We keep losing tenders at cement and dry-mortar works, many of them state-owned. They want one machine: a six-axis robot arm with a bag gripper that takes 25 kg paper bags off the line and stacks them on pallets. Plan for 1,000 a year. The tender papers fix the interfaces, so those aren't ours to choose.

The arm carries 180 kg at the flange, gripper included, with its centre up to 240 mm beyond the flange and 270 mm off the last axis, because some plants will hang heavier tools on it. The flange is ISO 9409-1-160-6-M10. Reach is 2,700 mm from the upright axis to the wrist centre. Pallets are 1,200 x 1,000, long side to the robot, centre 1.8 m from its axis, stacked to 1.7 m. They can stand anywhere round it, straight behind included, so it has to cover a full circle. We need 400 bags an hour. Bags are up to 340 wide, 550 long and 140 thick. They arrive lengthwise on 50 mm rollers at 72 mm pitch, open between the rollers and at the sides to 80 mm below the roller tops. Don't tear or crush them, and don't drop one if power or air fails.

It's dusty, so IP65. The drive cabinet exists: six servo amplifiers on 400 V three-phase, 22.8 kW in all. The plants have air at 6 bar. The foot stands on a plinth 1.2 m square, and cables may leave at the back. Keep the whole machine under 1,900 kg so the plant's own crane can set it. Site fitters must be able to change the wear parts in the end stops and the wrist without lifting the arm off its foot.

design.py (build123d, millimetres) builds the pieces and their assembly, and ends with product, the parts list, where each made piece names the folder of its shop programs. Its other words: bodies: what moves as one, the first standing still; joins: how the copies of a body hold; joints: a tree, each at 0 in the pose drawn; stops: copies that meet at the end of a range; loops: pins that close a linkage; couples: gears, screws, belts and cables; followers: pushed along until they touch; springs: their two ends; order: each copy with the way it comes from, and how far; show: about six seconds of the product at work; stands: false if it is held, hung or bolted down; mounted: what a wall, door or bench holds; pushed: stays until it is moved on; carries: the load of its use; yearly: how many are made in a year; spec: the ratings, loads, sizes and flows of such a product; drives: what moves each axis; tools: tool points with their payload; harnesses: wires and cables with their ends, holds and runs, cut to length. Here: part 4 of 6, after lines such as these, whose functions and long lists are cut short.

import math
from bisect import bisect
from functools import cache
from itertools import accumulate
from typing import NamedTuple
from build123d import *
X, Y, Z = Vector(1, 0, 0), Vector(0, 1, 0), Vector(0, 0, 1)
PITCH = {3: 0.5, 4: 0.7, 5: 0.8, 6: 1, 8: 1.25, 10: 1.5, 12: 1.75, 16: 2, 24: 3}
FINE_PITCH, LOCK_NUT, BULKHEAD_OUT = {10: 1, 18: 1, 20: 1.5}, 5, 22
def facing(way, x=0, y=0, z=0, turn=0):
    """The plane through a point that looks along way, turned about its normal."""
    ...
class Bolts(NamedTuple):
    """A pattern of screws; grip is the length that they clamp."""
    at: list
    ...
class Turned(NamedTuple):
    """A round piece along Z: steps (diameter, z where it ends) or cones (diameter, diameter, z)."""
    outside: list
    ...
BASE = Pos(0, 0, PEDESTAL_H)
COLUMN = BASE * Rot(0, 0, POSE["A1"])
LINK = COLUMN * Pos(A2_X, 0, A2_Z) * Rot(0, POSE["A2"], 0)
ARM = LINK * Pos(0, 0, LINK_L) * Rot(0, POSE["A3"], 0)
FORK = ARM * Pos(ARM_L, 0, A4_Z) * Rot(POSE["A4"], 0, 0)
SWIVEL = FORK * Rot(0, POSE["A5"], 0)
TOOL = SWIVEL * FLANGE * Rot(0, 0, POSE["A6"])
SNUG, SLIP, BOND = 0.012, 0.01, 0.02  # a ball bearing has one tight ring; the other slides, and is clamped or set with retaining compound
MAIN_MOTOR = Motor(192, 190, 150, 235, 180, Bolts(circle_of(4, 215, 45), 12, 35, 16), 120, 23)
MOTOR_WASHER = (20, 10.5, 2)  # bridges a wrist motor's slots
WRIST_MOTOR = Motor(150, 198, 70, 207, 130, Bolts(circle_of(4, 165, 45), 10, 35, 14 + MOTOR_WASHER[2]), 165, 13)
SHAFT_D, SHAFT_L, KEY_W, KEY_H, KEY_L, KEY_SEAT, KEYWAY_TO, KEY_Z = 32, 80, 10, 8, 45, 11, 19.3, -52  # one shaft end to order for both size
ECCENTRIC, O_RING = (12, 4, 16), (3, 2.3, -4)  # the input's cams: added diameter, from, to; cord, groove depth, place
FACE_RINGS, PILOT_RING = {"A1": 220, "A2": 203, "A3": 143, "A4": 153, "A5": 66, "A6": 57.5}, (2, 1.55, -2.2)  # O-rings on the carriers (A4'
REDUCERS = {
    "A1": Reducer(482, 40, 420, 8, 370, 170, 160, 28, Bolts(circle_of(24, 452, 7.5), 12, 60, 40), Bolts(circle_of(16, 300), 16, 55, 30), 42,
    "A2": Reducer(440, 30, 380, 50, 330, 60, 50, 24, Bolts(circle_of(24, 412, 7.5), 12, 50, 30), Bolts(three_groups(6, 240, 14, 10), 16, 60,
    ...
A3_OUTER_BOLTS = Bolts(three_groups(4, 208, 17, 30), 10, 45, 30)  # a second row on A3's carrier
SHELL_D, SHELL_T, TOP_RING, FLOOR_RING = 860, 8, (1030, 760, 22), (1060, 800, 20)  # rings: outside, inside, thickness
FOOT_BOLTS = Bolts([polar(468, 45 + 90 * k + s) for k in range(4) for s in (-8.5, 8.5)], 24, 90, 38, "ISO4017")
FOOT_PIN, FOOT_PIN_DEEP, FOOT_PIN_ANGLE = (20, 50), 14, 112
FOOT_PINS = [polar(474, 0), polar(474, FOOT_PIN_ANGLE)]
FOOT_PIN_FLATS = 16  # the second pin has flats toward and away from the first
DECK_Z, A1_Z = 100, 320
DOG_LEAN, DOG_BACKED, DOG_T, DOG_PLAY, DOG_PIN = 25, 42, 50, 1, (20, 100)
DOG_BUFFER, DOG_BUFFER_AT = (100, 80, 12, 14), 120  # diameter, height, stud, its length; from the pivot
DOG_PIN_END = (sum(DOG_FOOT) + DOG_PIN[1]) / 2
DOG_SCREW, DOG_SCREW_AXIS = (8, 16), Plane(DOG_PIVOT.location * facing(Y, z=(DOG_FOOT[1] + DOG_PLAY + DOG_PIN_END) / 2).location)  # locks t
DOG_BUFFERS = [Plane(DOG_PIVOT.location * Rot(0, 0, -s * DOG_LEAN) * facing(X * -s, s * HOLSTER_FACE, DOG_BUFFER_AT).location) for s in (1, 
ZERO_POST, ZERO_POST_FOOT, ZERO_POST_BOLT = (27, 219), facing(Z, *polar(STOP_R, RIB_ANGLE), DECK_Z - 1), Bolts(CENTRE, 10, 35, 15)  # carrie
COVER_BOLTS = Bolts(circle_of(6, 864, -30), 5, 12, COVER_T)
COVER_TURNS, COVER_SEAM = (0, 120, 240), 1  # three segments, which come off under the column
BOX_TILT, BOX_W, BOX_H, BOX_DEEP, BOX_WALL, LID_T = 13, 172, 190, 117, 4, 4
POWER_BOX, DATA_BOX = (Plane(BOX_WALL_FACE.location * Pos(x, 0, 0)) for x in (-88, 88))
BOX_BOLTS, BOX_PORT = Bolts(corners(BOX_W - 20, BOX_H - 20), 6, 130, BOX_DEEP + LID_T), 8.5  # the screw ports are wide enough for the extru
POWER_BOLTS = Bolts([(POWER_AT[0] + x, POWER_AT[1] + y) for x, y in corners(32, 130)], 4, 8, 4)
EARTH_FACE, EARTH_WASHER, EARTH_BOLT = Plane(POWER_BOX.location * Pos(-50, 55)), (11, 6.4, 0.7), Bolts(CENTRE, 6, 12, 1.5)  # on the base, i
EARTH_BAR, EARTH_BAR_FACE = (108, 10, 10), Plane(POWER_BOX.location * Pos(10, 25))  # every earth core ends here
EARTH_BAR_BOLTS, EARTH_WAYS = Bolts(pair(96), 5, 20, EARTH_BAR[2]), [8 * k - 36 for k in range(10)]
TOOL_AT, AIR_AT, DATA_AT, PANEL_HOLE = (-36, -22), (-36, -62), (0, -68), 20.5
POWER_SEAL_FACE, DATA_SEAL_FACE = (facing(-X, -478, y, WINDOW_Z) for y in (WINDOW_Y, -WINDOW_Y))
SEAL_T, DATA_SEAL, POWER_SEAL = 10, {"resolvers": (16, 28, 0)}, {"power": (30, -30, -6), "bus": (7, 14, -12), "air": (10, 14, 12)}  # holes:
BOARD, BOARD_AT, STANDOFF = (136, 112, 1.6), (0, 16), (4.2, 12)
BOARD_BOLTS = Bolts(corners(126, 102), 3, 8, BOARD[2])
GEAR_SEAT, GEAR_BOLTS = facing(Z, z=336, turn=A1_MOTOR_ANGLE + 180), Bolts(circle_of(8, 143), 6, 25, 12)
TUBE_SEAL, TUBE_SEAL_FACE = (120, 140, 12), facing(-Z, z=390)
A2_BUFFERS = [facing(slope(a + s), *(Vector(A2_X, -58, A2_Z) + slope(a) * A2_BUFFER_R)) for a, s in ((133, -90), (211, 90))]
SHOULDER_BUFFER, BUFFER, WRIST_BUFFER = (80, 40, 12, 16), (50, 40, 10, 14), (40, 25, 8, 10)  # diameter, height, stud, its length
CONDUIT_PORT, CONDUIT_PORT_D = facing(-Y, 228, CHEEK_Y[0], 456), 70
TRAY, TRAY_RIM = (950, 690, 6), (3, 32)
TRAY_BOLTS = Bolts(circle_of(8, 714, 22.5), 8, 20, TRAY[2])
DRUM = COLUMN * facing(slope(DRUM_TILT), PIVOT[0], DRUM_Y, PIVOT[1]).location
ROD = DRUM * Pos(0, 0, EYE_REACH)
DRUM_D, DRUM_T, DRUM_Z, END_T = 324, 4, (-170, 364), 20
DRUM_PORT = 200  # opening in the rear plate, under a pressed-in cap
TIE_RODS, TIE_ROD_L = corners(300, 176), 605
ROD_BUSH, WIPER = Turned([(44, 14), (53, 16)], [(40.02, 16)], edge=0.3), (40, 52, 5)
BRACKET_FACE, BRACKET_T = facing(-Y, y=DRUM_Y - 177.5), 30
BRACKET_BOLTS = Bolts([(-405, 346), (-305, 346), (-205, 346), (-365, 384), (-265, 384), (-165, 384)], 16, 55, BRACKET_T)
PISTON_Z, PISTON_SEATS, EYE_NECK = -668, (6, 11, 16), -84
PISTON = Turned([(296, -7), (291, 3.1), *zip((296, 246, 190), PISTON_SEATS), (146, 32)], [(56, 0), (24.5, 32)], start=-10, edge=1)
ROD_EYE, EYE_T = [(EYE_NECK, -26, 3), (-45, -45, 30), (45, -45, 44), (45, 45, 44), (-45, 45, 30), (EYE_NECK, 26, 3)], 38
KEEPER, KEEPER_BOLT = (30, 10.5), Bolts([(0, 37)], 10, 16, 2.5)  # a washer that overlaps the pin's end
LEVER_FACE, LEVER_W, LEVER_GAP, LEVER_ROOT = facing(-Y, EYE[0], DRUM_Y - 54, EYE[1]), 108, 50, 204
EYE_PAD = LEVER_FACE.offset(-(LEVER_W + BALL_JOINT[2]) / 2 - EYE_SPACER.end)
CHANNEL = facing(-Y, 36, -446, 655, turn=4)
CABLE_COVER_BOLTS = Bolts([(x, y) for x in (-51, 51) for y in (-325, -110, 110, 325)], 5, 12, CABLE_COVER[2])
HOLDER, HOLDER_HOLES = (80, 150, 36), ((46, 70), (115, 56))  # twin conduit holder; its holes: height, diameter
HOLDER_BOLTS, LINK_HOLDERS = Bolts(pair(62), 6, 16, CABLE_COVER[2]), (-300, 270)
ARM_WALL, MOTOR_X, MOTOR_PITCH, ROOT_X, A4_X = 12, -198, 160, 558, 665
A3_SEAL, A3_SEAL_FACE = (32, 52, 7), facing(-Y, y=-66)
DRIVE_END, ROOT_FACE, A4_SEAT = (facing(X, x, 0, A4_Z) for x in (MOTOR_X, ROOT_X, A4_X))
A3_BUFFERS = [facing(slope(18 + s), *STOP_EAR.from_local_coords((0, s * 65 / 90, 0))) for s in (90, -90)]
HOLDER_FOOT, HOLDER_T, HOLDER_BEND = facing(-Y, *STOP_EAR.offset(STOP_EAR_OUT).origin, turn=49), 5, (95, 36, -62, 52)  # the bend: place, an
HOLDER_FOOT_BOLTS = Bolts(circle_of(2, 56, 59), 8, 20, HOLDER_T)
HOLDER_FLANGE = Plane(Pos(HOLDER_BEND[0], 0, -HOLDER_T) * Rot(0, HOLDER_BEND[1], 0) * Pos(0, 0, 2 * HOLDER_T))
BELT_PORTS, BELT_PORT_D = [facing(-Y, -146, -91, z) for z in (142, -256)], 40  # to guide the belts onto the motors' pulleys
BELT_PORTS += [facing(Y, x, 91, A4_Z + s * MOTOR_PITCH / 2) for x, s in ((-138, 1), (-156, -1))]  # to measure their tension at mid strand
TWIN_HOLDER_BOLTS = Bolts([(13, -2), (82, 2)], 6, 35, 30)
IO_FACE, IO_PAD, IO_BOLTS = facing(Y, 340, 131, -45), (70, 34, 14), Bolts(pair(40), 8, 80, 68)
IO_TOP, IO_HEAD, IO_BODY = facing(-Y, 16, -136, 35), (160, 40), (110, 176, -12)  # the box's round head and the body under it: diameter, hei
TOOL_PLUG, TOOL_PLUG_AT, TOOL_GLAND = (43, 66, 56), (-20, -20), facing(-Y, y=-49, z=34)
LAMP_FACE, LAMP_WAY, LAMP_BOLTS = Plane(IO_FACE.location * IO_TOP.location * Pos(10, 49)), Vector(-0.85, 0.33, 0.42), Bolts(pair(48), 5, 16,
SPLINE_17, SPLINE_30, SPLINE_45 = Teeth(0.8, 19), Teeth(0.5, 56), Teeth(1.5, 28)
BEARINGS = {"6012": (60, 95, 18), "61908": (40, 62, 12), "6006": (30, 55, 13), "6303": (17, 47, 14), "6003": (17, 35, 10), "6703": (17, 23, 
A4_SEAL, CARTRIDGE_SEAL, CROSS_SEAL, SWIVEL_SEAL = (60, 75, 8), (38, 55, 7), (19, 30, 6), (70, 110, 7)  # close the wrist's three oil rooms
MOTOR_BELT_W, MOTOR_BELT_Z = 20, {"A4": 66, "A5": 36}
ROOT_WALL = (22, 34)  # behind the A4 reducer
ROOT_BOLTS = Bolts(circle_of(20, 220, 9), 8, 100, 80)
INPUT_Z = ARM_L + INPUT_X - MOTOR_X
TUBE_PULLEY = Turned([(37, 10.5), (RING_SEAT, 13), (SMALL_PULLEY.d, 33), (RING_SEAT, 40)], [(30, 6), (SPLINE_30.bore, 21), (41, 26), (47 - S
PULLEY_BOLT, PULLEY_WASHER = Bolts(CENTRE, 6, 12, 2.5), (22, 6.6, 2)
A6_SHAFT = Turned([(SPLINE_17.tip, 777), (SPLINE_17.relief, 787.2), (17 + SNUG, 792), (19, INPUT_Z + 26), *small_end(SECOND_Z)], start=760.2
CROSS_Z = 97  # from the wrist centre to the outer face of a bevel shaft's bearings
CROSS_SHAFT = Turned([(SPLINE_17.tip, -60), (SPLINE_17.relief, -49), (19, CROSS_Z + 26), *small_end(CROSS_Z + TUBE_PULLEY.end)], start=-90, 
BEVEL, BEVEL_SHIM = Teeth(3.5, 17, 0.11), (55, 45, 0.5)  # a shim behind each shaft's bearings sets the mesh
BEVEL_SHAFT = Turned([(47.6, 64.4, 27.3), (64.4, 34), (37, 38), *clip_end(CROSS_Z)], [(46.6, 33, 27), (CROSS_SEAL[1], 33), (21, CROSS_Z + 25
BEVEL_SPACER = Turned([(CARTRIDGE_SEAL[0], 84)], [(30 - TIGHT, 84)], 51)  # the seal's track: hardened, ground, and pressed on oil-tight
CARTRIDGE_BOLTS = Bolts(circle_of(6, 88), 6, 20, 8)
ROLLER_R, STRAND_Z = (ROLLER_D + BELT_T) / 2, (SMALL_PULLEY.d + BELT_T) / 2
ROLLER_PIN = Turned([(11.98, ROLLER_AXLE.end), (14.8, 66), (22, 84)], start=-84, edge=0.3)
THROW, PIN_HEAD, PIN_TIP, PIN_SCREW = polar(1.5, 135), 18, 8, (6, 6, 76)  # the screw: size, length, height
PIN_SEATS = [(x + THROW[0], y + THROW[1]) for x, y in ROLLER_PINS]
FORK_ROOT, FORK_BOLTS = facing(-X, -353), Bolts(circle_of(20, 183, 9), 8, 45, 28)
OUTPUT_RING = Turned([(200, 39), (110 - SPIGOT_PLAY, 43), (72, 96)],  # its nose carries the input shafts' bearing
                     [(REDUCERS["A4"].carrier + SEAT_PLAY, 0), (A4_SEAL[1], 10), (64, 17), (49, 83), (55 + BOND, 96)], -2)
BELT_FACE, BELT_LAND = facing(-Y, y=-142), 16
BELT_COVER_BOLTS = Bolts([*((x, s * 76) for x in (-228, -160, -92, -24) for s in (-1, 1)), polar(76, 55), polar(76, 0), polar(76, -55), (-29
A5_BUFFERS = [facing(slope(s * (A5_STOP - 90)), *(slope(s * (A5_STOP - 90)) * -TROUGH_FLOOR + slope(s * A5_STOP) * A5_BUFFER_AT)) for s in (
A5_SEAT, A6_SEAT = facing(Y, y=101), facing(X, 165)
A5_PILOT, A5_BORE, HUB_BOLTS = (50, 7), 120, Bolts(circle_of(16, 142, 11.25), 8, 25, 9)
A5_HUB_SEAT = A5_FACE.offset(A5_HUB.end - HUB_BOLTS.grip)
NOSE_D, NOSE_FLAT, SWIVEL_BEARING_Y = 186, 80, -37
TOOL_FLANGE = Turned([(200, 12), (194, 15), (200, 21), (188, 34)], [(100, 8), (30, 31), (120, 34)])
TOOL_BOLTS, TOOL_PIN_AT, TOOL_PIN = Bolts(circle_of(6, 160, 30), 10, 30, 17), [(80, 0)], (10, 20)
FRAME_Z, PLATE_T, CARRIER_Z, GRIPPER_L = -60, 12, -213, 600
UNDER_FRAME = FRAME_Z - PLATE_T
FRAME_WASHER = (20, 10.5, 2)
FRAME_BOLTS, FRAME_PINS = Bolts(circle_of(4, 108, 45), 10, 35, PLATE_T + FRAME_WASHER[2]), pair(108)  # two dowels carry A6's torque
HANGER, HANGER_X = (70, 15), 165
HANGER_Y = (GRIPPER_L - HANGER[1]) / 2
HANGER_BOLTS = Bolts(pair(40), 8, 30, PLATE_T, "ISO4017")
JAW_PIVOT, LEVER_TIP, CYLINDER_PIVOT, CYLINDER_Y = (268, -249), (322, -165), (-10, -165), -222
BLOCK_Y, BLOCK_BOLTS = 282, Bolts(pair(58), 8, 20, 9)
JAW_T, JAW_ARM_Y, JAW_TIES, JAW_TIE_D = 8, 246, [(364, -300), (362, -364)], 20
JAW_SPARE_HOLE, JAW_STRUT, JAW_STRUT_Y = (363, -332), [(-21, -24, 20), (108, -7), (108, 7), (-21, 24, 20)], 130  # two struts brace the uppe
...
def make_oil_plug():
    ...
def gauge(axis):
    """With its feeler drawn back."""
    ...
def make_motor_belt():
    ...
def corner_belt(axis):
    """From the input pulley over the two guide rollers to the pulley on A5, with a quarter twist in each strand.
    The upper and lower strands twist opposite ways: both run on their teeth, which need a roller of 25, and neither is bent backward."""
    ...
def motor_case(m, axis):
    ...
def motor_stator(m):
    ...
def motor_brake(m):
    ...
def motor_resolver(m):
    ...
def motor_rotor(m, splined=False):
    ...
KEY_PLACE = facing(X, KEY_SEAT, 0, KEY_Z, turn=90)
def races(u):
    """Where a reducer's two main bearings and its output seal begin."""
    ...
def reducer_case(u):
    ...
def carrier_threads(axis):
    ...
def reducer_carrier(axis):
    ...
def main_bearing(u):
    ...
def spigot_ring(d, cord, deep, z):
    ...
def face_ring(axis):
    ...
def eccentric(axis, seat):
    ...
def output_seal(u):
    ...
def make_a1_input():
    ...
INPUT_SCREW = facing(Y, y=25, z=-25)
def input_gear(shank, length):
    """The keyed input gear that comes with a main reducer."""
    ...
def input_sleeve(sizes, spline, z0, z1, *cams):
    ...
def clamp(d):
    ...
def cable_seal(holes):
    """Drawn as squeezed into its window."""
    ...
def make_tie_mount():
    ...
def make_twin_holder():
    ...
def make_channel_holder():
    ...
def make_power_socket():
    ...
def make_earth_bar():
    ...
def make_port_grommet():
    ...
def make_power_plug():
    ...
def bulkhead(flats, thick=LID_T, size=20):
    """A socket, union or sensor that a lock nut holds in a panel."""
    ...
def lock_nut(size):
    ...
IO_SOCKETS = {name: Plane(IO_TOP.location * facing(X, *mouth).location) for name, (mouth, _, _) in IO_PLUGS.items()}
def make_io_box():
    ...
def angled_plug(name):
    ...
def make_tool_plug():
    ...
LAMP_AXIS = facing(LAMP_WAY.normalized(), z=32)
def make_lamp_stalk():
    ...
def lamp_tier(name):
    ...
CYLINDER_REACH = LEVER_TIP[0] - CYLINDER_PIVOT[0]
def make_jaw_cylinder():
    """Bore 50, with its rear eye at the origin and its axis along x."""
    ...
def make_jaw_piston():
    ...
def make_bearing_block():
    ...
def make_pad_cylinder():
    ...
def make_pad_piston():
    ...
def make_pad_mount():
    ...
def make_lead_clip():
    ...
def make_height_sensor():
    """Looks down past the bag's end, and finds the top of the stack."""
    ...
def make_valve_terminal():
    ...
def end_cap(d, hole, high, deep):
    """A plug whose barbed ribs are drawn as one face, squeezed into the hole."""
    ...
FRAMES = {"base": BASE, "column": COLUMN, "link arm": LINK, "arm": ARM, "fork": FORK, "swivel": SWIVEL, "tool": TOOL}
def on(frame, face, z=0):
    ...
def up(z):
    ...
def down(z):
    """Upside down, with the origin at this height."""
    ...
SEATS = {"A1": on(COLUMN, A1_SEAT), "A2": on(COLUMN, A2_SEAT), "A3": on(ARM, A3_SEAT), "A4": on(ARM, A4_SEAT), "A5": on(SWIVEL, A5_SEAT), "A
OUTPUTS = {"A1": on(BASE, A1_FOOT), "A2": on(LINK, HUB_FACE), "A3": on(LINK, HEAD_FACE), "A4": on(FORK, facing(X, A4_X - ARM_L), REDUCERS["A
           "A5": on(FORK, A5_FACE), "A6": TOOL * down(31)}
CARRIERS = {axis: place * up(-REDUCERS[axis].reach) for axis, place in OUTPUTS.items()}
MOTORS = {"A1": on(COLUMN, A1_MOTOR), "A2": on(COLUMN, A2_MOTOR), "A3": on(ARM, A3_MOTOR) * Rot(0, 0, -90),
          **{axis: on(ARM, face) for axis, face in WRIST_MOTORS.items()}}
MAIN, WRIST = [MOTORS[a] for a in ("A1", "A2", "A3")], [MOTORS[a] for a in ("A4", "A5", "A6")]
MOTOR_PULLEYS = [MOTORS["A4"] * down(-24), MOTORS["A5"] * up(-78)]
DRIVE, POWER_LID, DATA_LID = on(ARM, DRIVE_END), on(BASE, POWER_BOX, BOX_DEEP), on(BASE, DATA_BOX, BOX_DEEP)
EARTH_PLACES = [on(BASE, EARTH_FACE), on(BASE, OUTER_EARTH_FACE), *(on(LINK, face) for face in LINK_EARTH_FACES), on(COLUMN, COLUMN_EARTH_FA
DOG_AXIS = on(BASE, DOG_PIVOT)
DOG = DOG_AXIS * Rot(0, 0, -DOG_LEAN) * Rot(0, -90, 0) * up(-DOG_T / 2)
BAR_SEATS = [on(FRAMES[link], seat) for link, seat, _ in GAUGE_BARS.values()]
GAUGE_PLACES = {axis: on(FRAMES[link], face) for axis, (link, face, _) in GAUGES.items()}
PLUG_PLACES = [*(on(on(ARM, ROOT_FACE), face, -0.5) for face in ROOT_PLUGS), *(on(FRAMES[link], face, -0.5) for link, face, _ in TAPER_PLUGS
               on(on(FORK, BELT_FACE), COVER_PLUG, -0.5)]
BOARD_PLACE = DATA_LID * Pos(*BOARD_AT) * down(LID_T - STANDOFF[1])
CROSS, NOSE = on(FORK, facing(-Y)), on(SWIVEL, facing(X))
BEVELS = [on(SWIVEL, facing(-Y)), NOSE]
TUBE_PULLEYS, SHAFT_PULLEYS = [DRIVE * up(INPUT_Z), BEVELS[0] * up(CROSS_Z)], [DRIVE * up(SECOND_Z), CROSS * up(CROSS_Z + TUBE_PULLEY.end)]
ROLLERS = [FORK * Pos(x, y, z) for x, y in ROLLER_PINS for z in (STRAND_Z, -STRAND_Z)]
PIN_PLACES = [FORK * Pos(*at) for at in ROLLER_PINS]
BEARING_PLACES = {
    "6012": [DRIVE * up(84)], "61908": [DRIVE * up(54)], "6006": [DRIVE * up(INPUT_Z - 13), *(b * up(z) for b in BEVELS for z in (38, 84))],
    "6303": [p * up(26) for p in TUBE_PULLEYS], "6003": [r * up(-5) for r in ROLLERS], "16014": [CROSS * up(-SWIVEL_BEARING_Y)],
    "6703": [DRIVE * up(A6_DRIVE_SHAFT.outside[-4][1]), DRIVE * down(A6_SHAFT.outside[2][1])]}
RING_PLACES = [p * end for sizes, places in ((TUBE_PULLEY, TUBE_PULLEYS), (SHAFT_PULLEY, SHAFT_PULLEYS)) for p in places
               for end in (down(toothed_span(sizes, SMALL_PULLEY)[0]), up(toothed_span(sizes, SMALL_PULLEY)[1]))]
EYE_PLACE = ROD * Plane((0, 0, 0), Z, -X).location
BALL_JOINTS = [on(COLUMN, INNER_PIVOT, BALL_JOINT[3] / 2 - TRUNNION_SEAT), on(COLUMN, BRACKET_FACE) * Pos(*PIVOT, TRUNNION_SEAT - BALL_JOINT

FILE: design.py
HOLDER_BRACKET = on(ARM, HOLDER_FOOT)
TWIN_HOLDER = on(HOLDER_BRACKET, HOLDER_FLANGE)
CHANNEL_HOLDERS = [on(LINK, CHANNEL) * Pos(0, y - HOLDER[2] / 2) * Rot(-90, 0, 0) for y in LINK_HOLDERS]
IO_PLACE = on(ARM, IO_FACE)
TOOL_PLUG_PLACE = on(IO_PLACE, IO_TOP) * Pos(*TOOL_PLUG_AT)
JAWS = [TOOL * side for side in SIDES]
CYLINDERS = [jaw * Pos(CYLINDER_PIVOT[0], CYLINDER_Y, CYLINDER_PIVOT[1]) for jaw in JAWS]
CLEVISES = [on(cylinder, facing(-Y, CYLINDER_REACH)) for cylinder in CYLINDERS]
SENSORS = [on(jaw, facing(-Y, CYLINDER_PIVOT[0], POST_Y - POST[1] / 2, SENSOR_Z)) for jaw in JAWS]
PAD_PLACE = TOOL * down(UNDER_FRAME) * Rot(0, 0, 90)
PAD_AXIS = on(TOOL, facing(Y, z=PAD_BOSS_Z - 3 - PAD_TUBE[0] / 2))
PAD_MOUNTS = [TOOL * Pos(*at, PAD_BOSS_Z) for at in PAD_MOUNT_BOLTS.at]
GUIDE_CLAMPS = [jaw * Pos(*at, CARRIER_Z - PLATE_T) for jaw in JAWS for at in GUIDE_POSTS]
POSTS = [jaw * Pos(CYLINDER_PIVOT[0], POST_Y, UNDER_FRAME - POST[2]) for jaw in JAWS]
LEAD_CLIPS, HEIGHT_PLACE = [*(on(post, CLIP_FACES[0]) for post in POSTS), on(POSTS[0], CLIP_FACES[1])], on(POSTS[0], HEIGHT_FACE)


def upright(frame, y, thick):
    """The place of a flat piece that stands on edge, its middle at y."""
    return on(frame, facing(-Y, y=y + thick / 2))


def at_jaw_ends(bolts, y):
    return [on(jaw, facing(Y * s, x, s * y, z), bolts.grip) for jaw in JAWS for s in (-1, 1) for x, z in bolts.at]


def pattern(bolts, *places):
    return bolts, [place * Pos(*at, bolts.grip) for place in places for at in bolts.at]


SCREWS = {  # name: the pattern, and the place under each head
    "Foot bolt": pattern(FOOT_BOLTS, BASE),
    "Base cover screw": pattern(COVER_BOLTS, BASE * up(DECK_Z)),
    "Box screw": pattern(BOX_BOLTS, on(BASE, POWER_BOX), on(BASE, DATA_BOX)),
    "Socket screw": pattern(POWER_BOLTS, POWER_LID * up(LID_T)),
    "Earth screw": pattern(EARTH_BOLT, *EARTH_PLACES),
    "Earth bar screw": pattern(EARTH_BAR_BOLTS, on(BASE, EARTH_BAR_FACE)),
    "Zero post screw": pattern(ZERO_POST_BOLT, on(BASE, flipped(ZERO_POST_FOOT))),

    "Board screw": pattern(BOARD_BOLTS, BOARD_PLACE),
    "Gear screw": pattern(GEAR_BOLTS, on(COLUMN, GEAR_SEAT)),
    "Tray screw": pattern(TRAY_BOLTS, SEATS["A1"]),
    "Mast screw": pattern(MAST_BOLTS, on(COLUMN, MAST_FOOT)),
    "Keeper screw": pattern(KEEPER_BOLT, on(LINK, LEVER_FACE)),
    "Bracket screw": pattern(BRACKET_BOLTS, on(COLUMN, BRACKET_FACE)),
    **{f"{a} case screw": pattern(u.case, SEATS[a]) for a, u in REDUCERS.items()},
    **{f"{a} carrier screw": pattern(u.output, OUTPUTS[a] * down(0) if a == "A4" else OUTPUTS[a]) for a, u in REDUCERS.items()},
    "A3 outer screw": pattern(A3_OUTER_BOLTS, OUTPUTS["A3"]),
    "Main motor screw": pattern(MAIN_MOTOR.bolts, *MAIN),
    "Wrist motor screw": pattern(WRIST_MOTOR.bolts, *WRIST),
    "Cable cover screw": pattern(CABLE_COVER_BOLTS, on(LINK, CHANNEL)),
    "Channel holder screw": pattern(HOLDER_BOLTS, *(on(LINK, CHANNEL) * Pos(0, y) for y in LINK_HOLDERS)),
    "Holder bracket screw": pattern(HOLDER_FOOT_BOLTS, HOLDER_BRACKET),
    "Twin holder screw": pattern(TWIN_HOLDER_BOLTS, TWIN_HOLDER),
    "IO box screw": pattern(IO_BOLTS, on(ARM, IO_FACE)),
    "Lamp screw": pattern(LAMP_BOLTS, on(ARM, LAMP_FACE)),
    **{f"Clamp {d} screw": pattern(CLAMP_BOLTS[d], *(on(FRAMES[b], face) for b, face in places)) for d, places in CLAMPS.items()},
    "Root screw": pattern(ROOT_BOLTS, on(ARM, ROOT_FACE)),
    "Fork screw": pattern(FORK_BOLTS, on(FORK, FORK_ROOT)),
    "Hub screw": pattern(HUB_BOLTS, on(FORK, A5_HUB_SEAT)),
    "Pulley screw": pattern(PULLEY_BOLT, DRIVE * up(A6_SHAFT.end), CROSS * up(CROSS_SHAFT.end)),
    "Gauge bar screw": pattern(GAUGE_BAR_BOLTS, *BAR_SEATS),
    "Belt cover screw": pattern(BELT_COVER_BOLTS, on(FORK, BELT_FACE)),
    "Cartridge screw": pattern(CARTRIDGE_BOLTS, CROSS * up(92), NOSE * up(92)),
    "Adapter screw": pattern(TOOL_BOLTS, TOOL * down(0)),
    "Frame screw": pattern(FRAME_BOLTS, TOOL * down(FRAME_Z)),
    "Hanger top bolt": pattern(HANGER_BOLTS, *(jaw * Pos(HANGER_X, s * HANGER_Y, UNDER_FRAME) for jaw in JAWS for s in (-1, 1))),
    "Hanger foot bolt": pattern(HANGER_BOLTS, *(jaw * Pos(HANGER_X, s * HANGER_Y) * down(CARRIER_Z) for jaw in JAWS for s in (-1, 1))),
    "Post screw": pattern(POST_BOLTS, *(jaw * Pos(CYLINDER_PIVOT[0], POST_Y, UNDER_FRAME) for jaw in JAWS)),
    "Block screw": pattern(BLOCK_BOLTS, *(jaw * Pos(JAW_PIVOT[0], s * BLOCK_Y) * down(CARRIER_Z - PLATE_T) for jaw in JAWS for s in (-1, 1))),
    "Guide top screw": pattern(GUIDE_TOP_BOLT, *GUIDE_CLAMPS),
    "Pinch screw": pattern(PINCH_BOLTS, *(on(place, PINCH_FACE) for place in GUIDE_CLAMPS)),
    "Guide foot screw": pattern(Bolts(GUIDE_POSTS, 8, 20, GUIDE_T), *(jaw * down(GUIDE_Z[1]) for jaw in JAWS)),
    "Tie bolt": (JAW_TIE_BOLTS, at_jaw_ends(JAW_TIE_BOLTS, JAW_ARM_Y)),
    "Jaw bolt": (JAW_BOLTS, at_jaw_ends(JAW_BOLTS, JAW_ARM_Y)),
    "Pad cylinder screw": pattern(PAD_CYLINDER_BOLTS, PAD_PLACE),
    "Pad screw": pattern(PAD_BOLTS, TOOL * down(PAD_Z)),
    "Pad mount screw": pattern(PAD_MOUNT_BOLTS, TOOL * up(PAD_Z - PAD_PLATE[2])),
    "Height sensor screw": pattern(HEIGHT_BOLTS, HEIGHT_PLACE),
    "Lead clip screw": pattern(CLIP_BOLTS, *LEAD_CLIPS),
    "Valve screw": pattern(VALVE_BOLTS, on(TOOL, VALVE_FACE)),
}
SET_SCREWS = [on(hub, facing(Y, y=SHAFT_D / 2 + SET_SCREW[1], z=face.origin.Z))
              for hub, face in zip(MAIN + MOTOR_PULLEYS, (PINION_SCREW, INPUT_SCREW, INPUT_SCREW, PULLEY_SCREW, PULLEY_SCREW))]


def copies(piece, places):
    return [place * piece for place in places]


def screws(name):
    bolts, places = SCREWS[name]
    return copies(screw(bolts.standard, bolts.size, bolts.length), places)


def bearings(name, which):
    return copies(bearing_rings(*BEARINGS[name])[which], BEARING_PLACES[name])


def main_bearings(axis):
    return copies(main_bearing(REDUCERS[axis]), [SEATS[axis] * up(z) for z in races(REDUCERS[axis])[:2]])


def fitted(places):
    return [on(FRAMES[owner], face) for owner, face in places]


if __name__ == "__main__":
    assembly = Compound(children=[
        Location() * make_floor_ring(),  # Floor ring-1
        Location() * make_pedestal_shell(),  # Pedestal shell-1
        BASE * up(-TOP_RING[2]) * make_top_ring(),  # Top ring-1
        BASE * Pos(*FOOT_PINS[0], -FOOT_PIN_DEEP) * dowel(*FOOT_PIN),  # Foot pin-1
        BASE * Pos(*FOOT_PINS[1], -FOOT_PIN_DEEP) * Rot(0, 0, FOOT_PIN_ANGLE / 2) * flat_sided_pin(*FOOT_PIN, FOOT_PIN_FLATS, FOOT_PIN_DEEP),  # Flat-sided pin-1
        *copies(nut(24), [BASE * Pos(*at) * down(-TOP_RING[2]) for at in FOOT_BOLTS.at]),  # Foot nut
        BASE * make_base(),  # Base-1
        *copies(make_base_cover(), [BASE * Rot(0, 0, turn) for turn in COVER_TURNS]),  # Base cover
        BASE * make_cable_tube(),  # Cable tube-1
        DOG * make_stop_dog(),  # Stop dog-1
        DOG_AXIS * down(DOG_PIN_END) * dowel(DOG_PIN[0] + SNUG, DOG_PIN[1]),  # Dog pin-1
        on(BASE, DOG_SCREW_AXIS, DOG_PIN[0] / 2 + DOG_SCREW[1]) * screw("ISO4026", *DOG_SCREW),  # Dog pin screw-1
        *copies(studded(*DOG_BUFFER), [on(BASE, f) for f in DOG_BUFFERS]),  # Base buffer
        on(BASE, ZERO_POST_FOOT) * make_zero_post(),  # Zero post-1
        *copies(make_connector_box(), [on(BASE, POWER_BOX), on(BASE, DATA_BOX)]),  # Connector box
        POWER_LID * make_power_lid(),  # Power lid-1
        POWER_LID * up(LID_T) * make_power_socket(),  # Power socket-1
        POWER_LID * up(LID_T) * make_power_plug(),  # Power plug-1
        *copies(ring(*EARTH_WASHER[:2], 0, EARTH_WASHER[2]), EARTH_PLACES),  # Earth washer
        on(BASE, EARTH_BAR_FACE) * make_earth_bar(),  # Earth bar-1
        on(BASE, POWER_SEAL_FACE) * cable_seal(POWER_SEAL),  # Power seal-1
        on(BASE, DATA_SEAL_FACE) * cable_seal(DATA_SEAL),  # Data seal-1
        *copies(bulkhead(26), [POWER_LID * Pos(*TOOL_AT, LID_T), DATA_LID * Pos(*DATA_AT, LID_T)]),  # Panel socket
        POWER_LID * Pos(*AIR_AT, LID_T) * bulkhead(24),  # Air union-1
        *copies(lock_nut(20), [POWER_LID * Pos(*TOOL_AT), POWER_LID * Pos(*AIR_AT), DATA_LID * Pos(*DATA_AT)]),  # Panel nut
        DATA_LID * make_data_lid(),  # Data lid-1
        *copies(ring(STANDOFF[0], 3, 0, STANDOFF[1]), [BOARD_PLACE * Pos(*at, -STANDOFF[1]) for at in BOARD_BOLTS.at]),  # Standoff
        BOARD_PLACE * make_resolver_board(),  # Resolver board-1
        COLUMN * make_column(),  # Column-1
        COLUMN * up(A1_Z - TRAY[2]) * make_tray(),  # Tray-1
        COLUMN * up(A1_Z - TRAY_RIM[1]) * make_tray_rim(),  # Tray rim-1
        on(COLUMN, MAST_FOOT) * make_cable_mast(),  # Cable mast-1
        on(COLUMN, CONDUIT_PORT) * make_port_grommet(),  # Port grommet-1
        on(COLUMN, TUBE_SEAL_FACE) * down(TUBE_SEAL[2]) * lip_seal(*TUBE_SEAL),  # Tube seal-1
        on(COLUMN, GEAR_SEAT) * make_centre_gear(),  # Centre gear-1
        MOTORS["A1"] * make_a1_pinion(),  # A1 pinion-1
        SEATS["A1"] * reducer_case(REDUCERS["A1"]),  # A1 reducer case-1
        CARRIERS["A1"] * reducer_carrier("A1"),  # A1 reducer carrier-1
        CARRIERS["A1"] * face_ring("A1"),  # A1 face O-ring-1
        *main_bearings("A1"),  # A1 main bearing
        SEATS["A1"] * up(races(REDUCERS["A1"])[2]) * output_seal(REDUCERS["A1"]),  # A1 output seal-1
        SEATS["A1"] * spigot_ring(REDUCERS["A1"].spigot, *O_RING),  # A1 O-ring-1
        SEATS["A2"] * reducer_case(REDUCERS["A2"]),  # A2 reducer case-1
        CARRIERS["A2"] * reducer_carrier("A2"),  # A2 reducer carrier-1
        CARRIERS["A2"] * face_ring("A2"),  # A2 face O-ring-1
        *main_bearings("A2"),  # A2 main bearing
        SEATS["A2"] * up(races(REDUCERS["A2"])[2]) * output_seal(REDUCERS["A2"]),  # A2 output seal-1
        SEATS["A2"] * spigot_ring(REDUCERS["A2"].spigot, *O_RING),  # A2 O-ring-1
        SEATS["A3"] * reducer_case(REDUCERS["A3"]),  # A3 reducer case-1
        CARRIERS["A3"] * reducer_carrier("A3"),  # A3 reducer carrier-1
        CARRIERS["A3"] * face_ring("A3"),  # A3 face O-ring-1
        *main_bearings("A3"),  # A3 main bearing
        SEATS["A3"] * up(races(REDUCERS["A3"])[2]) * output_seal(REDUCERS["A3"]),  # A3 output seal-1
        SEATS["A3"] * spigot_ring(REDUCERS["A3"].spigot, *O_RING),  # A3 O-ring-1
        SEATS["A4"] * reducer_case(REDUCERS["A4"]),  # A4 reducer case-1
        CARRIERS["A4"] * reducer_carrier("A4"),  # A4 reducer carrier-1
        CARRIERS["A4"] * face_ring("A4"),  # A4 face O-ring-1
        *main_bearings("A4"),  # A4 main bearing
        SEATS["A4"] * up(races(REDUCERS["A4"])[2]) * output_seal(REDUCERS["A4"]),  # A4 output seal-1
        SEATS["A4"] * spigot_ring(REDUCERS["A4"].spigot, *O_RING),  # A4 O-ring-1
        SEATS["A5"] * reducer_case(REDUCERS["A5"]),  # A5 reducer case-1
        CARRIERS["A5"] * reducer_carrier("A5"),  # A5 reducer carrier-1
        CARRIERS["A5"] * face_ring("A5"),  # A5 face O-ring-1
        *main_bearings("A5"),  # A5 main bearing
        SEATS["A5"] * up(races(REDUCERS["A5"])[2]) * output_seal(REDUCERS["A5"]),  # A5 output seal-1
        SEATS["A5"] * spigot_ring(REDUCERS["A5"].spigot, *O_RING),  # A5 O-ring-1
        SEATS["A6"] * reducer_case(REDUCERS["A6"]),  # A6 reducer case-1
        CARRIERS["A6"] * reducer_carrier("A6"),  # A6 reducer carrier-1
        CARRIERS["A6"] * face_ring("A6"),  # A6 face O-ring-1
        *main_bearings("A6"),  # A6 main bearing
        SEATS["A6"] * up(races(REDUCERS["A6"])[2]) * output_seal(REDUCERS["A6"]),  # A6 output seal-1
        SEATS["A6"] * spigot_ring(REDUCERS["A6"].spigot, *O_RING),  # A6 O-ring-1
        on(COLUMN, GEAR_SEAT) * make_a1_input(),  # A1 reducer input-1
        MOTORS["A2"] * input_gear(REDUCERS["A2"].bore, 135),  # A2 reducer input-1
        MOTORS["A3"] * input_gear(REDUCERS["A3"].bore, 265),  # A3 reducer input-1
        SEATS["A4"] * input_sleeve(Turned([(A4_SEAL[0], -50), (70, 30), (A4_SEAL[0], 57)], [(46, -50), (36, 57)], -84, 1), SPLINE_45, -50, -18.5, eccentric("A4", Plane.XY)),  # A4 reducer input-1
        CROSS * input_sleeve(Turned([(40, -58)], start=-120), SPLINE_17, -90.5, -58, eccentric("A5", facing(-Z, z=-A5_SEAT.origin.Y))),  # A5 reducer input-1
        NOSE * up(CROSS_Z) * input_sleeve(Turned([(37, 11), (50, 80)], [*TUBE_PULLEY.inside[:2], (41, 80)]), SPLINE_30, 0, 21),  # A6 reducer input-1
        MOTORS["A1"] * motor_case(MAIN_MOTOR, "A1"),  # A1 motor-1
        *copies(motor_case(MAIN_MOTOR, "A2"), MAIN[1:]),  # Main motor
        *copies(motor_stator(MAIN_MOTOR), MAIN),  # Main stator
        *copies(spigot_ring(MAIN_MOTOR.pilot, *PILOT_RING), MAIN),  # Main O-ring
        *copies(motor_brake(MAIN_MOTOR), MAIN),  # Main brake
        *copies(motor_resolver(MAIN_MOTOR), MAIN),  # Main resolver
        *copies(ring(72, 35.06, 0, 17), [m * up(z) for m in MAIN for z in (4, MAIN_MOTOR.body - 74)]),  # Main rotor bearing
        *copies(motor_rotor(MAIN_MOTOR), MAIN),  # Main rotor
        *copies(motor_case(WRIST_MOTOR, "A4"), WRIST),  # Wrist motor
        *copies(motor_stator(WRIST_MOTOR), WRIST),  # Wrist stator
        *copies(motor_brake(WRIST_MOTOR), WRIST),  # Wrist brake
        *copies(motor_resolver(WRIST_MOTOR), WRIST),  # Wrist resolver
        *copies(ring(72, 35.06, 0, 17), [m * up(z) for m in WRIST for z in (4, WRIST_MOTOR.body - 74)]),  # Wrist rotor bearing
        *copies(motor_rotor(WRIST_MOTOR), WRIST[:2]),  # Wrist rotor
        DRIVE * down(0) * motor_rotor(WRIST_MOTOR, splined=True),  # A6 rotor-1
        *copies(ring(*MOTOR_WASHER[:2], 0, MOTOR_WASHER[2]), [head * up(-MOTOR_WASHER[2]) for head in SCREWS["Wrist motor screw"][1]]),  # Motor washer
        *copies(make_key(), [on(m, KEY_PLACE) for m in MAIN + WRIST[:2]]),  # Key
        *copies(screw("ISO4026", *SET_SCREW), SET_SCREWS),  # Set screw
        *copies(studded(*BUFFER), [on(ARM, f) for f in A3_BUFFERS]),  # Buffer
        *copies(studded(*SHOULDER_BUFFER), [on(COLUMN, f) for f in A2_BUFFERS]),  # Shoulder buffer
        *copies(gauge("A1"), [GAUGE_PLACES[axis] for axis in ("A1", "A2", "A3")]),  # Main gauge
        GAUGE_PLACES["A4"] * gauge("A4"),  # A4 gauge-1
        GAUGE_PLACES["A5"] * gauge("A5"),  # A5 gauge-1
        GAUGE_PLACES["A6"] * gauge("A6"),  # A6 gauge-1
        upright(BAR_SEATS[0], 0, GAUGE_BAR[0]) * make_a4_gauge_bar(),  # A4 gauge bar-1
        upright(BAR_SEATS[1], 0, GAUGE_BAR[0]) * make_a6_gauge_bar(),  # A6 gauge bar-1
        *copies(make_oil_plug(), fitted(OIL_PLUGS)),  # Oil plug
        *copies(screw("ISO4026", *TAPER_PLUG), PLUG_PLACES),  # Taper plug
        on(COLUMN, BRACKET_FACE) * make_pivot_bracket(),  # Pivot bracket-1
        DRUM * down(DRUM_Z[1] + ROD_BUSH.outside[0][1]) * turned(ROD_BUSH),  # Rod bush-1
        DRUM * down(DRUM_Z[1] + END_T) * lip_seal(*WIPER),  # Rod wiper-1
        DRUM * make_drum(),  # Drum-1
        DRUM * make_trunnion_band(),  # Trunnion band-1
        DRUM * up(DRUM_Z[0] - END_T) * make_rear_plate(),  # Rear plate-1
        DRUM * up(DRUM_Z[1]) * make_front_plate(),  # Front plate-1
        DRUM * down(DRUM_Z[0] - END_T) * end_cap(260, DRUM_PORT, 18, 14),  # Drum cap-1
        *copies(turned(Turned([(12, 0)], start=-TIE_ROD_L)), [DRUM * Pos(*at, (sum(DRUM_Z) + TIE_ROD_L) / 2) for at in TIE_RODS]),  # Tie rod
        *copies(nut(12), [DRUM * Pos(*at) * end for end in (up(DRUM_Z[1] + END_T), down(DRUM_Z[0] - END_T)) for at in TIE_RODS]),  # Tie nut
        ROD * up(PISTON_Z) * make_piston(),  # Piston-1
        *copies(make_guide_ring(), [ROD * up(PISTON_Z + PISTON.outside[0][1]) * side for side in SIDES]),  # Guide ring
        ROD * down(PISTON_Z) * nut(24),  # Piston nut-1
        ROD * make_piston_rod(),  # Piston rod-1
        DRUM * down(DRUM_Z[1]) * make_outer_spring(),  # Outer spring-1
        DRUM * down(DRUM_Z[1]) * make_middle_spring(),  # Middle spring-1
        DRUM * down(DRUM_Z[1]) * make_inner_spring(),  # Inner spring-1
        EYE_PLACE * up(-EYE_T / 2) * make_rod_eye(),  # Rod eye-1
        *copies(ball_joint_ring(outer=False), BALL_JOINTS),  # Ball joint inner
        *copies(ball_joint_ring(outer=True), BALL_JOINTS),  # Ball joint outer
        on(LINK, EYE_PAD) * make_eye_spacer(),  # Eye spacer-1
        on(LINK, LEVER_FACE, -LEVER_W) * make_eye_pin(),  # Eye pin-1
        on(LINK, LEVER_FACE) * Pos(*KEEPER_BOLT.at[0]) * ring(*KEEPER, 0, KEEPER_BOLT.grip),  # Keeper washer-1
        LINK * make_link_arm(),  # Link arm-1
        on(LINK, CHANNEL) * make_cable_cover(),  # Cable cover-1
        *copies(make_channel_holder(), CHANNEL_HOLDERS),  # Channel holder
        ARM * make_arm(),  # Arm-1
        on(ARM, A3_SEAL_FACE) * down(A3_SEAL[2]) * lip_seal(*A3_SEAL),  # A3 input seal-1
        *copies(end_cap(BELT_PORT_D + 8, BELT_PORT_D, 5, 10), [on(ARM, face) for face in BELT_PORTS]),  # Port cap
        HOLDER_BRACKET * make_holder_bracket(),  # Holder bracket-1
        TWIN_HOLDER * make_twin_holder(),  # Twin holder-1
        IO_PLACE * make_io_box(),  # IO box-1
        on(IO_PLACE, IO_SOCKETS["bus"]) * angled_plug("bus"),  # Bus plug-1
        *copies(angled_plug("air"), [on(IO_PLACE, IO_SOCKETS[name]) for name in ("air", "tool air")]),  # Air elbow
        on(IO_PLACE, IO_SOCKETS["lamp"]) * angled_plug("lamp"),  # Lamp plug-1
        TOOL_PLUG_PLACE * make_tool_plug(),  # Tool plug-1
        on(ARM, LAMP_FACE) * make_lamp_stalk(),  # Lamp stalk-1
        on(on(ARM, LAMP_FACE), LAMP_AXIS) * lamp_tier("amber"),  # Amber lamp-1
        on(on(ARM, LAMP_FACE), LAMP_AXIS) * lamp_tier("red"),  # Red lamp-1
        on(on(ARM, LAMP_FACE), LAMP_AXIS) * lamp_tier("cap"),  # Lamp cap-1
        *copies(clamp(14), fitted(CLAMPS[14])),  # Clamp 14
        *copies(make_tie_mount(), fitted(TIE_MOUNTS.items())),  # Tie mount
        *copies(clamp(44), fitted(CLAMPS[44])),  # Clamp 44
        *copies(clamp(56), fitted(CLAMPS[56])),  # Clamp 56
        *copies(clamp(70), fitted(CLAMPS[70])),  # Clamp 70
        MOTOR_PULLEYS[0] * make_motor_pulley(),  # Motor pulley-1
        MOTOR_PULLEYS[1] * make_a5_motor_pulley(),  # A5 motor pulley-1
        DRIVE * make_a4_pulley(),  # A4 pulley-1
        DRIVE * make_a5_pulley(),  # A5 pulley-1
        *copies(make_motor_belt(), [DRIVE * Pos(0, s * MOTOR_PITCH / 2, MOTOR_BELT_Z[a]) for a, s in (("A4", 1), ("A5", -1))]),  # Motor belt
        DRIVE * make_a4_tube(),  # A4 tube-1
        DRIVE * make_a5_tube(),  # A5 tube-1
        DRIVE * make_a6_drive_shaft(),  # A6 drive shaft-1
        DRIVE * make_a6_coupling(),  # A6 coupling-1
        DRIVE * make_a6_shaft(),  # A6 shaft-1

        on(ARM, ROOT_FACE) * make_wrist_root(),  # Wrist root-1
        OUTPUTS["A4"] * make_output_ring(),  # Output ring-1
        *copies(lip_seal(*A4_SEAL), [on(ARM, ROOT_FACE) * down(ROOT_WALL[1]), OUTPUTS["A4"] * up(OUTPUT_RING.inside[1][1] - A4_SEAL[2])]),  # A4 input seal
        FORK * make_fork(),  # Fork-1
        on(FORK, BELT_FACE) * make_belt_cover(),  # Belt cover-1
        OUTPUTS["A5"] * make_a5_hub(),  # A5 hub-1
        OUTPUTS["A5"] * make_a5_cap(),  # A5 cap-1
        *copies(studded(*WRIST_BUFFER), [on(FORK, f) for f in A5_BUFFERS]),  # Wrist buffer
        *copies(make_tube_pulley(), TUBE_PULLEYS),  # Tube pulley
        *copies(make_shaft_pulley(), SHAFT_PULLEYS),  # Shaft pulley
        *copies(make_pulley_ring(), RING_PLACES),  # Pulley ring
        *copies(ring(*PULLEY_WASHER[:2], -PULLEY_WASHER[2], 0), SCREWS["Pulley screw"][1]),  # Pulley washer
        DRIVE * up(INPUT_Z + TUBE_PULLEY.end) * make_pulley_spacer(),  # Pulley spacer-1
        *copies(circlip(29), [p * up(21) for p in (*TUBE_PULLEYS, NOSE * up(CROSS_Z))]),  # Circlip 29
        *copies(circlip(17), [p * end for p in PIN_PLACES for end in (up(STRAND_Z + 5), down(-STRAND_Z - 5))]),  # Circlip 17
        FORK * corner_belt("A5"),  # A5 wrist belt-1
        FORK * corner_belt("A6"),  # A6 wrist belt-1
        *copies(make_guide_roller(), ROLLERS),  # Guide roller
        *copies(make_roller_pin(), PIN_PLACES),  # Roller pin
        *copies(make_roller_axle(), PIN_PLACES),  # Roller axle
        *copies(screw("ISO4026", *PIN_SCREW[:2]), [on(p, facing(-Y), ROLLER_PIN.outside[0][0] / 2 + PIN_SCREW[1]) for p in PIN_PLACES]),  # Axle screw
        *copies(screw("ISO4026", *PIN_SCREW[:2]), [on(FORK, facing(-Y, x, y - PIN_HEAD / 2, PIN_SCREW[2]), PIN_SCREW[1]) for x, y in PIN_SEATS]),  # Roller pin screw
        *copies(circlip(12), [p * up(CLEVIS_PIN.outside[1][1]) for p in CLEVISES]),  # Circlip 12
        CROSS * make_cross_shaft(),  # Cross shaft-1
        *copies(make_bevel_cartridge(), [CROSS, NOSE]),  # Bevel cartridge
        *copies(make_bevel_shaft(), BEVELS),  # Bevel shaft
        *copies(make_bevel_spacer(), BEVELS),  # Bevel spacer
        *copies(ring(*BEVEL_SHIM[:2], 0, BEVEL_SHIM[2]), [b * up(CROSS_Z) for b in BEVELS]),  # Bevel shim
        *copies(lip_seal(*CARTRIDGE_SEAL), [b * up(BEVEL_SPACER.start) for b in BEVELS]),  # Cartridge seal
        BEVELS[0] * up(BEVEL_SHAFT.inside[0][2]) * lip_seal(*CROSS_SEAL),  # Cross seal-1
        CROSS * up(BEARINGS["16014"][2] - SWIVEL_BEARING_Y) * lip_seal(*SWIVEL_SEAL),  # Swivel seal-1
        *bearings("6012", 0),  # Bearing 6012 inner
        *bearings("6012", 1),  # Bearing 6012 outer
        *bearings("61908", 0),  # Bearing 61908 inner
        *bearings("61908", 1),  # Bearing 61908 outer
        *bearings("6006", 0),  # Bearing 6006 inner
        *bearings("6006", 1),  # Bearing 6006 outer
        *bearings("6303", 0),  # Bearing 6303 inner
        *bearings("6303", 1),  # Bearing 6303 outer
        *bearings("6003", 0),  # Bearing 6003 inner
        *bearings("6003", 1),  # Bearing 6003 outer
        *bearings("6703", 0),  # Bearing 6703 inner
        *bearings("6703", 1),  # Bearing 6703 outer
        *bearings("16014", 0),  # Bearing 16014 inner
        *bearings("16014", 1),  # Bearing 16014 outer
        SWIVEL * make_swivel_housing(),  # Swivel housing-1
        TOOL * make_tool_flange(),  # Tool flange-1
        *copies(make_end_seal(), [TOOL * up(TOOL_FLANGE.inside[0][1] + 1), NOSE * up(BEVEL_SHAFT.inside[0][2])]),  # End seal
        *copies(dowel(*TOOL_PIN), [TOOL * Pos(*at, z - TOOL_PIN[1] / 2) for places, z in ((TOOL_PIN_AT, 0), (FRAME_PINS, FRAME_Z)) for at in places]),  # Tool pin
        *copies(ring(*FRAME_WASHER[:2], 0, FRAME_WASHER[2]), [head * up(-FRAME_WASHER[2]) for head in SCREWS["Frame screw"][1]]),  # Frame washer
        TOOL * make_adapter(),  # Adapter-1
        TOOL * up(UNDER_FRAME) * make_frame_plate(),  # Frame plate-1
        *copies(make_hanger(), [jaw * Pos(HANGER_X, s * HANGER_Y, CARRIER_Z) for jaw in JAWS for s in (-1, 1)]),  # Hanger
        *copies(make_carrier(), [jaw * up(CARRIER_Z - PLATE_T) for jaw in JAWS]),  # Carrier
        *copies(make_cylinder_post(), POSTS),  # Cylinder post
        *copies(make_cylinder_pin(), [on(jaw, facing(Y, CYLINDER_PIVOT[0], POST_Y + POST[1] / 2, CYLINDER_PIVOT[1])) for jaw in JAWS]),  # Cylinder pin
        *copies(bulkhead(24, POST[1], 18), SENSORS),  # Bag sensor
        *copies(lock_nut(18), [sensor * up(-POST[1]) for sensor in SENSORS]),  # Sensor nut
        *copies(make_jaw_cylinder(), CYLINDERS),  # Jaw cylinder
        *copies(make_jaw_piston(), CYLINDERS),  # Jaw piston
        *copies(turned(CLEVIS_PIN), CLEVISES),  # Clevis pin
        *copies(make_bearing_block(), [jaw * Pos(JAW_PIVOT[0], s * BLOCK_Y) * down(CARRIER_Z - PLATE_T) for jaw in JAWS for s in (-1, 1)]),  # Bearing block
        *copies(make_jaw_shaft(), [on(jaw, facing(Y, JAW_PIVOT[0], 0, JAW_PIVOT[1])) for jaw in JAWS]),  # Jaw shaft
        *copies(make_jaw_lever(), [upright(jaw, CYLINDER_Y, PLATE_T) for jaw in JAWS]),  # Jaw lever
        *copies(make_jaw_strut(), [upright(jaw, s * JAW_STRUT_Y, JAW_T) for jaw in JAWS for s in (-1, 1)]),  # Jaw strut
        *copies(make_jaw_arm(), [upright(jaw, s * (JAW_ARM_Y + JAW_T / 2), JAW_T) for jaw in JAWS for s in (-1, 1)]),  # Jaw arm
        *copies(make_jaw_foot(), [upright(jaw, s * (JAW_ARM_Y + 1.5 * JAW_T), JAW_T) for jaw in JAWS for s in (-1, 1)]),  # Jaw foot
        *copies(make_jaw_tie(), [on(jaw, facing(Y, x, -JAW_ARM_Y, z)) for jaw in JAWS for x, z in JAW_TIES]),  # Jaw tie
        *copies(make_jaw_nut(), [head * down(-JAW_BOLTS.grip) for head in SCREWS["Jaw bolt"][1]]),  # Jaw nut
        *copies(make_tine_rail(), [jaw * Pos(RAIL_AT[0], 0, RAIL_AT[1]) for jaw in JAWS]),  # Tine rail
        *copies(make_tine(), [jaw * Pos(RAIL_AT[0], y, RAIL_AT[1]) for jaw in JAWS for y in TINES]),  # Tine
        *copies(make_guide_plate(), JAWS),  # Guide plate
        *copies(make_gusset(), [upright(jaw, s * GUSSET_Y, GUIDE_T) for jaw in JAWS for s in (-1, 1)]),  # Gusset
        *copies(make_guide_clamp(), GUIDE_CLAMPS),  # Guide clamp
        *copies(make_guide_post(), [jaw * Pos(*at, GUIDE_Z[1]) for jaw in JAWS for at in GUIDE_POSTS]),  # Guide post
        PAD_PLACE * make_pad_cylinder(),  # Pad cylinder-1
        PAD_PLACE * make_pad_piston(),  # Pad piston-1
        TOOL * down(PAD_Z) * make_pad_plate(),  # Pad plate-1
        *copies(make_pad_mount(), PAD_MOUNTS),  # Pad mount
        *copies(make_pad_boss(), [place * down(0) for place in PAD_MOUNTS]),  # Pad boss
        PAD_AXIS * make_pad_tube(),  # Pad tube-1
        *copies(end_cap(PAD_TUBE[0], PAD_TUBE[0] - 2 * PAD_TUBE[1], 6, 12), [PAD_AXIS * up(PAD_TUBE[2] / 2), PAD_AXIS * down(-PAD_TUBE[2] / 2)]),  # Tube cap
        HEIGHT_PLACE * make_height_sensor(),  # Height sensor-1
        *copies(make_lead_clip(), LEAD_CLIPS),  # Lead clip
        on(TOOL, VALVE_FACE) * make_valve_terminal(),  # Valve terminal-1
        *screws("Foot bolt"),  # Foot bolt
        *screws("Base cover screw"),  # Base cover screw
        *screws("Box screw"),  # Box screw
        *screws("Socket screw"),  # Socket screw
        *screws("Earth screw"),  # Earth screw
        *screws("Earth bar screw"),  # Earth bar screw
        *screws("Board screw"),  # Board screw
        *screws("Gear screw"),  # Gear screw
        *screws("Tray screw"),  # Tray screw
        *screws("Mast screw"),  # Mast screw
        *screws("Keeper screw"),  # Keeper screw
        *screws("Bracket screw"),  # Bracket screw
        *screws("Main motor screw"),  # Main motor screw
        *screws("Wrist motor screw"),  # Wrist motor screw
        *screws("Cable cover screw"),  # Cable cover screw
        *screws("Channel holder screw"),  # Channel holder screw
        *screws("Holder bracket screw"),  # Holder bracket screw
        *screws("Twin holder screw"),  # Twin holder screw
        *screws("IO box screw"),  # IO box screw
        *screws("Lamp screw"),  # Lamp screw
        *screws("Root screw"),  # Root screw
        *screws("Fork screw"),  # Fork screw
        *screws("Hub screw"),  # Hub screw
        *screws("Pulley screw"),  # Pulley screw
        *screws("Gauge bar screw"),  # Gauge bar screw
        *screws("Zero post screw"),  # Zero post screw
        *screws("Belt cover screw"),  # Belt cover screw
        *screws("Cartridge screw"),  # Cartridge screw
        *screws("Adapter screw"),  # Adapter screw
        *screws("Frame screw"),  # Frame screw
        *screws("Hanger top bolt"),  # Hanger top bolt
        *screws("Hanger foot bolt"),  # Hanger foot bolt
        *screws("Post screw"),  # Post screw
        *screws("Block screw"),  # Block screw
        *screws("Guide top screw"),  # Guide top screw
        *screws("Pinch screw"),  # Pinch screw
        *screws("Guide foot screw"),  # Guide foot screw
        *screws("Tie bolt"),  # Tie bolt
        *screws("Jaw bolt"),  # Jaw bolt
        *screws("Pad cylinder screw"),  # Pad cylinder screw
        *screws("Pad screw"),  # Pad screw
        *screws("Pad mount screw"),  # Pad mount screw
        *screws("Height sensor screw"),  # Height sensor screw
        *screws("Lead clip screw"),  # Lead clip screw
        *screws("Valve screw"),  # Valve screw
        *screws("A1 case screw"),  # A1 case screw
        *screws("A1 carrier screw"),  # A1 carrier screw
        *screws("A2 case screw"),  # A2 case screw
        *screws("A2 carrier screw"),  # A2 carrier screw
        *screws("A3 case screw"),  # A3 case screw
        *screws("A3 carrier screw"),  # A3 carrier screw
        *screws("A3 outer screw"),  # A3 outer screw
        *screws("A4 case screw"),  # A4 case screw
        *screws("A4 carrier screw"),  # A4 carrier screw
        *screws("A5 case screw"),  # A5 case screw
        *screws("A5 carrier screw"),  # A5 carrier screw
        *screws("A6 case screw"),  # A6 case screw
        *screws("A6 carrier screw"),  # A6 carrier screw
        *screws("Clamp 14 screw"),  # Clamp 14 screw
        *screws("Clamp 44 screw"),  # Clamp 44 screw
        *screws("Clamp 56 screw"),  # Clamp 56 screw
        *screws("Clamp 70 screw"),  # Clamp 70 screw
    ])


# ---------------------------------------------------------------- parts list

ORANGE, WHITE, GREY, BLACK = "#e8701f paint", "#e6e6e0 paint", "#7c848c paint", "black paint"
IRON, CAST_ALLOY, ALLOY, SHEET_ALLOY = "ductile iron", "aluminium A356", "aluminium 6061-T6", "aluminium 5052-H32"
MILD, STRONG, C45, TOUGH = "mild steel S235", "structural steel S355", "steel C45", "alloy steel 42CrMo4"
MADE = [
    (IRON, ORANGE, ["Base", "Column", "Link arm"]),
    (CAST_ALLOY, ORANGE, ["Arm", "Fork", "Swivel housing", "Belt cover", "Wrist root"]),
    (ALLOY, ORANGE, ["Output ring", "A5 cap"]),
    (MILD, GREY, ["Floor ring", "Pedestal shell", "Top ring", "Pad boss", "Pad tube"]),
    (MILD, BLACK, ["Drum", "Rear plate", "Power lid", "Data lid", "Cable mast"]),
    (MILD, ORANGE, ["Cable cover"]),
    (STRONG, BLACK, ["Front plate", "Rod eye", "Stop dog"]),
    (STRONG, ORANGE, ["Pivot bracket"]),
    ("cast steel", BLACK, ["Trunnion band"]),
    ("spring steel 51CrV4", BLACK, ["Outer spring", "Middle spring", "Inner spring"]),
    (MILD, "blackened steel", ["Zero post", "A4 gauge bar", "A6 gauge bar"]),
    ("phenolic laminate", "brown plastic", ["Guide ring"]),
    ("aluminium 1050-H14", BLACK, ["Base cover"]),
    ("aluminium 6063-T6", BLACK, ["Connector box", "Guide clamp"]),
    (SHEET_ALLOY, "aluminium", ["Tray", "Tray rim"]),
    ("FR4", "green plastic", ["Resolver board"]),
    (C45, "steel", ["Cable tube", "Piston", "Eye spacer", "Motor pulley", "A4 pulley", "A5 pulley", "Tube pulley", "Shaft pulley", "Pulley ring",
                    "Pulley spacer", "Bevel spacer", "Bevel cartridge", "Guide roller", "Roller axle", "A5 hub", "A5 motor pulley"]),
    (TOUGH, "steel", ["A1 pinion", "Centre gear", "Piston rod", "Eye pin", "A4 tube", "A5 tube", "A6 drive shaft", "A6 shaft", "Roller pin",
                      "A6 coupling", "Cross shaft", "Bevel shaft"]),
    (TOUGH, "blackened steel", ["Tool flange"]),
    (ALLOY, WHITE, ["Adapter", "Frame plate", "Hanger", "Carrier"]),
    (ALLOY, GREY, ["Cylinder post"]),
    (ALLOY, BLACK, ["Pad plate"]),
    (MILD, WHITE, ["Jaw shaft", "Jaw lever", "Jaw strut", "Jaw arm", "Jaw foot", "Jaw tie", "Tine rail"]),
    (STRONG, WHITE, ["Tine", "Guide plate", "Gusset"]),
    (MILD, "zinc steel", ["Guide post", "Holder bracket"]),
]


def bought(name, finish, grams, material="steel", **more):
    return {"bought": name, "finish": finish, "grams": round(grams, 1), "material": material, **more}


def threads(holes):
    return [{"male": False, "d": holes.d, "pitch": holes.pitch, "from": holes.face.from_local_coords((*at, 0)), "to": holes.face.from_local_coords((*at, -holes.thread))}
            for at in holes.at]


def stud(size, length, z=0):
    return [{"male": True, "d": size, "pitch": PITCH[size], "from": [0, 0, z], "to": [0, 0, z - length]}]


def fine_thread(size, male, length):
    return [{"male": male, "d": size, "pitch": FINE_PITCH[size], "from": [0, 0, 0], "to": [0, 0, -length]}]


def reducer_parts(axis):
    u = REDUCERS[axis]
    name, grams = f"{axis} cycloidal reducer {u.ratio}:1, {u.flange} mm, with main bearings", u.kg * 1000
    tapped = {} if axis == "A4" else {"threads": [thread for holes in carrier_threads(axis) for thread in threads(holes)]}
    driven = {"A1": GEAR_BOLTS.tapped(Plane.XY), "A2": set_screw_hole(INPUT_SCREW), "A3": set_screw_hole(INPUT_SCREW)}
    return {f"{axis} reducer case": bought(name, ORANGE, 0.3 * grams), f"{axis} reducer carrier": bought(name, "blackened steel", 0.59 * grams, **tapped),
            f"{axis} main bearing": bought(name, "steel", 0.04 * grams), f"{axis} output seal": bought(name, "black rubber", 0.002 * grams, "rubber NBR"),
            f"{axis} O-ring": bought(name, "black rubber", 0.028 * u.spigot, "rubber NBR"),
            f"{axis} face O-ring": bought(name, "black rubber", 0.028 * FACE_RINGS[axis], "rubber NBR"),
            f"{axis} reducer input": bought(name, "steel", 0.028 * grams, **({"threads": threads(driven[axis])} if axis in driven else {}))}


def motor_parts(size, name, m):
    shares = {"motor": ("#2c2d30 paint", 0.22), "stator": ("copper", 0.42), "brake": ("steel", 0.1), "resolver": ("brass", 0.01),
              "rotor bearing": ("steel", 0.015), "rotor": ("steel", 0.22)}
    return {f"{size} {part}": bought(name, finish, share * m.kg * 1000) for part, (finish, share) in shares.items()}


POWER_SET = ("modular heavy-duty connector set 24 B with leading earth, bulkhead housing and side-entry hood: "
             "3 modules of 3 contacts 690 V 40 A, 2 of 6 contacts 500 V 16 A, 1 of 12 contacts 10 A for the brakes")
LAMP, JAW_CYLINDER, GUIDED_CYLINDER = "signal tower 24 V 3 W on a stalk", "compact air cylinder 50 x 80 with eye and clevis", "guided air cylinder 32 x 125"
IO_SET = "field I/O box 24 V IP65 with air passage, angled plugs, push-in elbows and a side-entry hood"
SPHERICAL = "spherical plain bearing GE 40 x 62 x 28, PTFE-lined on hard chrome, sealed"
PIECES = {
    **{name: {"folder": name.lower().replace(" ", "_"), "material": material, "finish": finish} for material, finish, names in MADE for name in names},
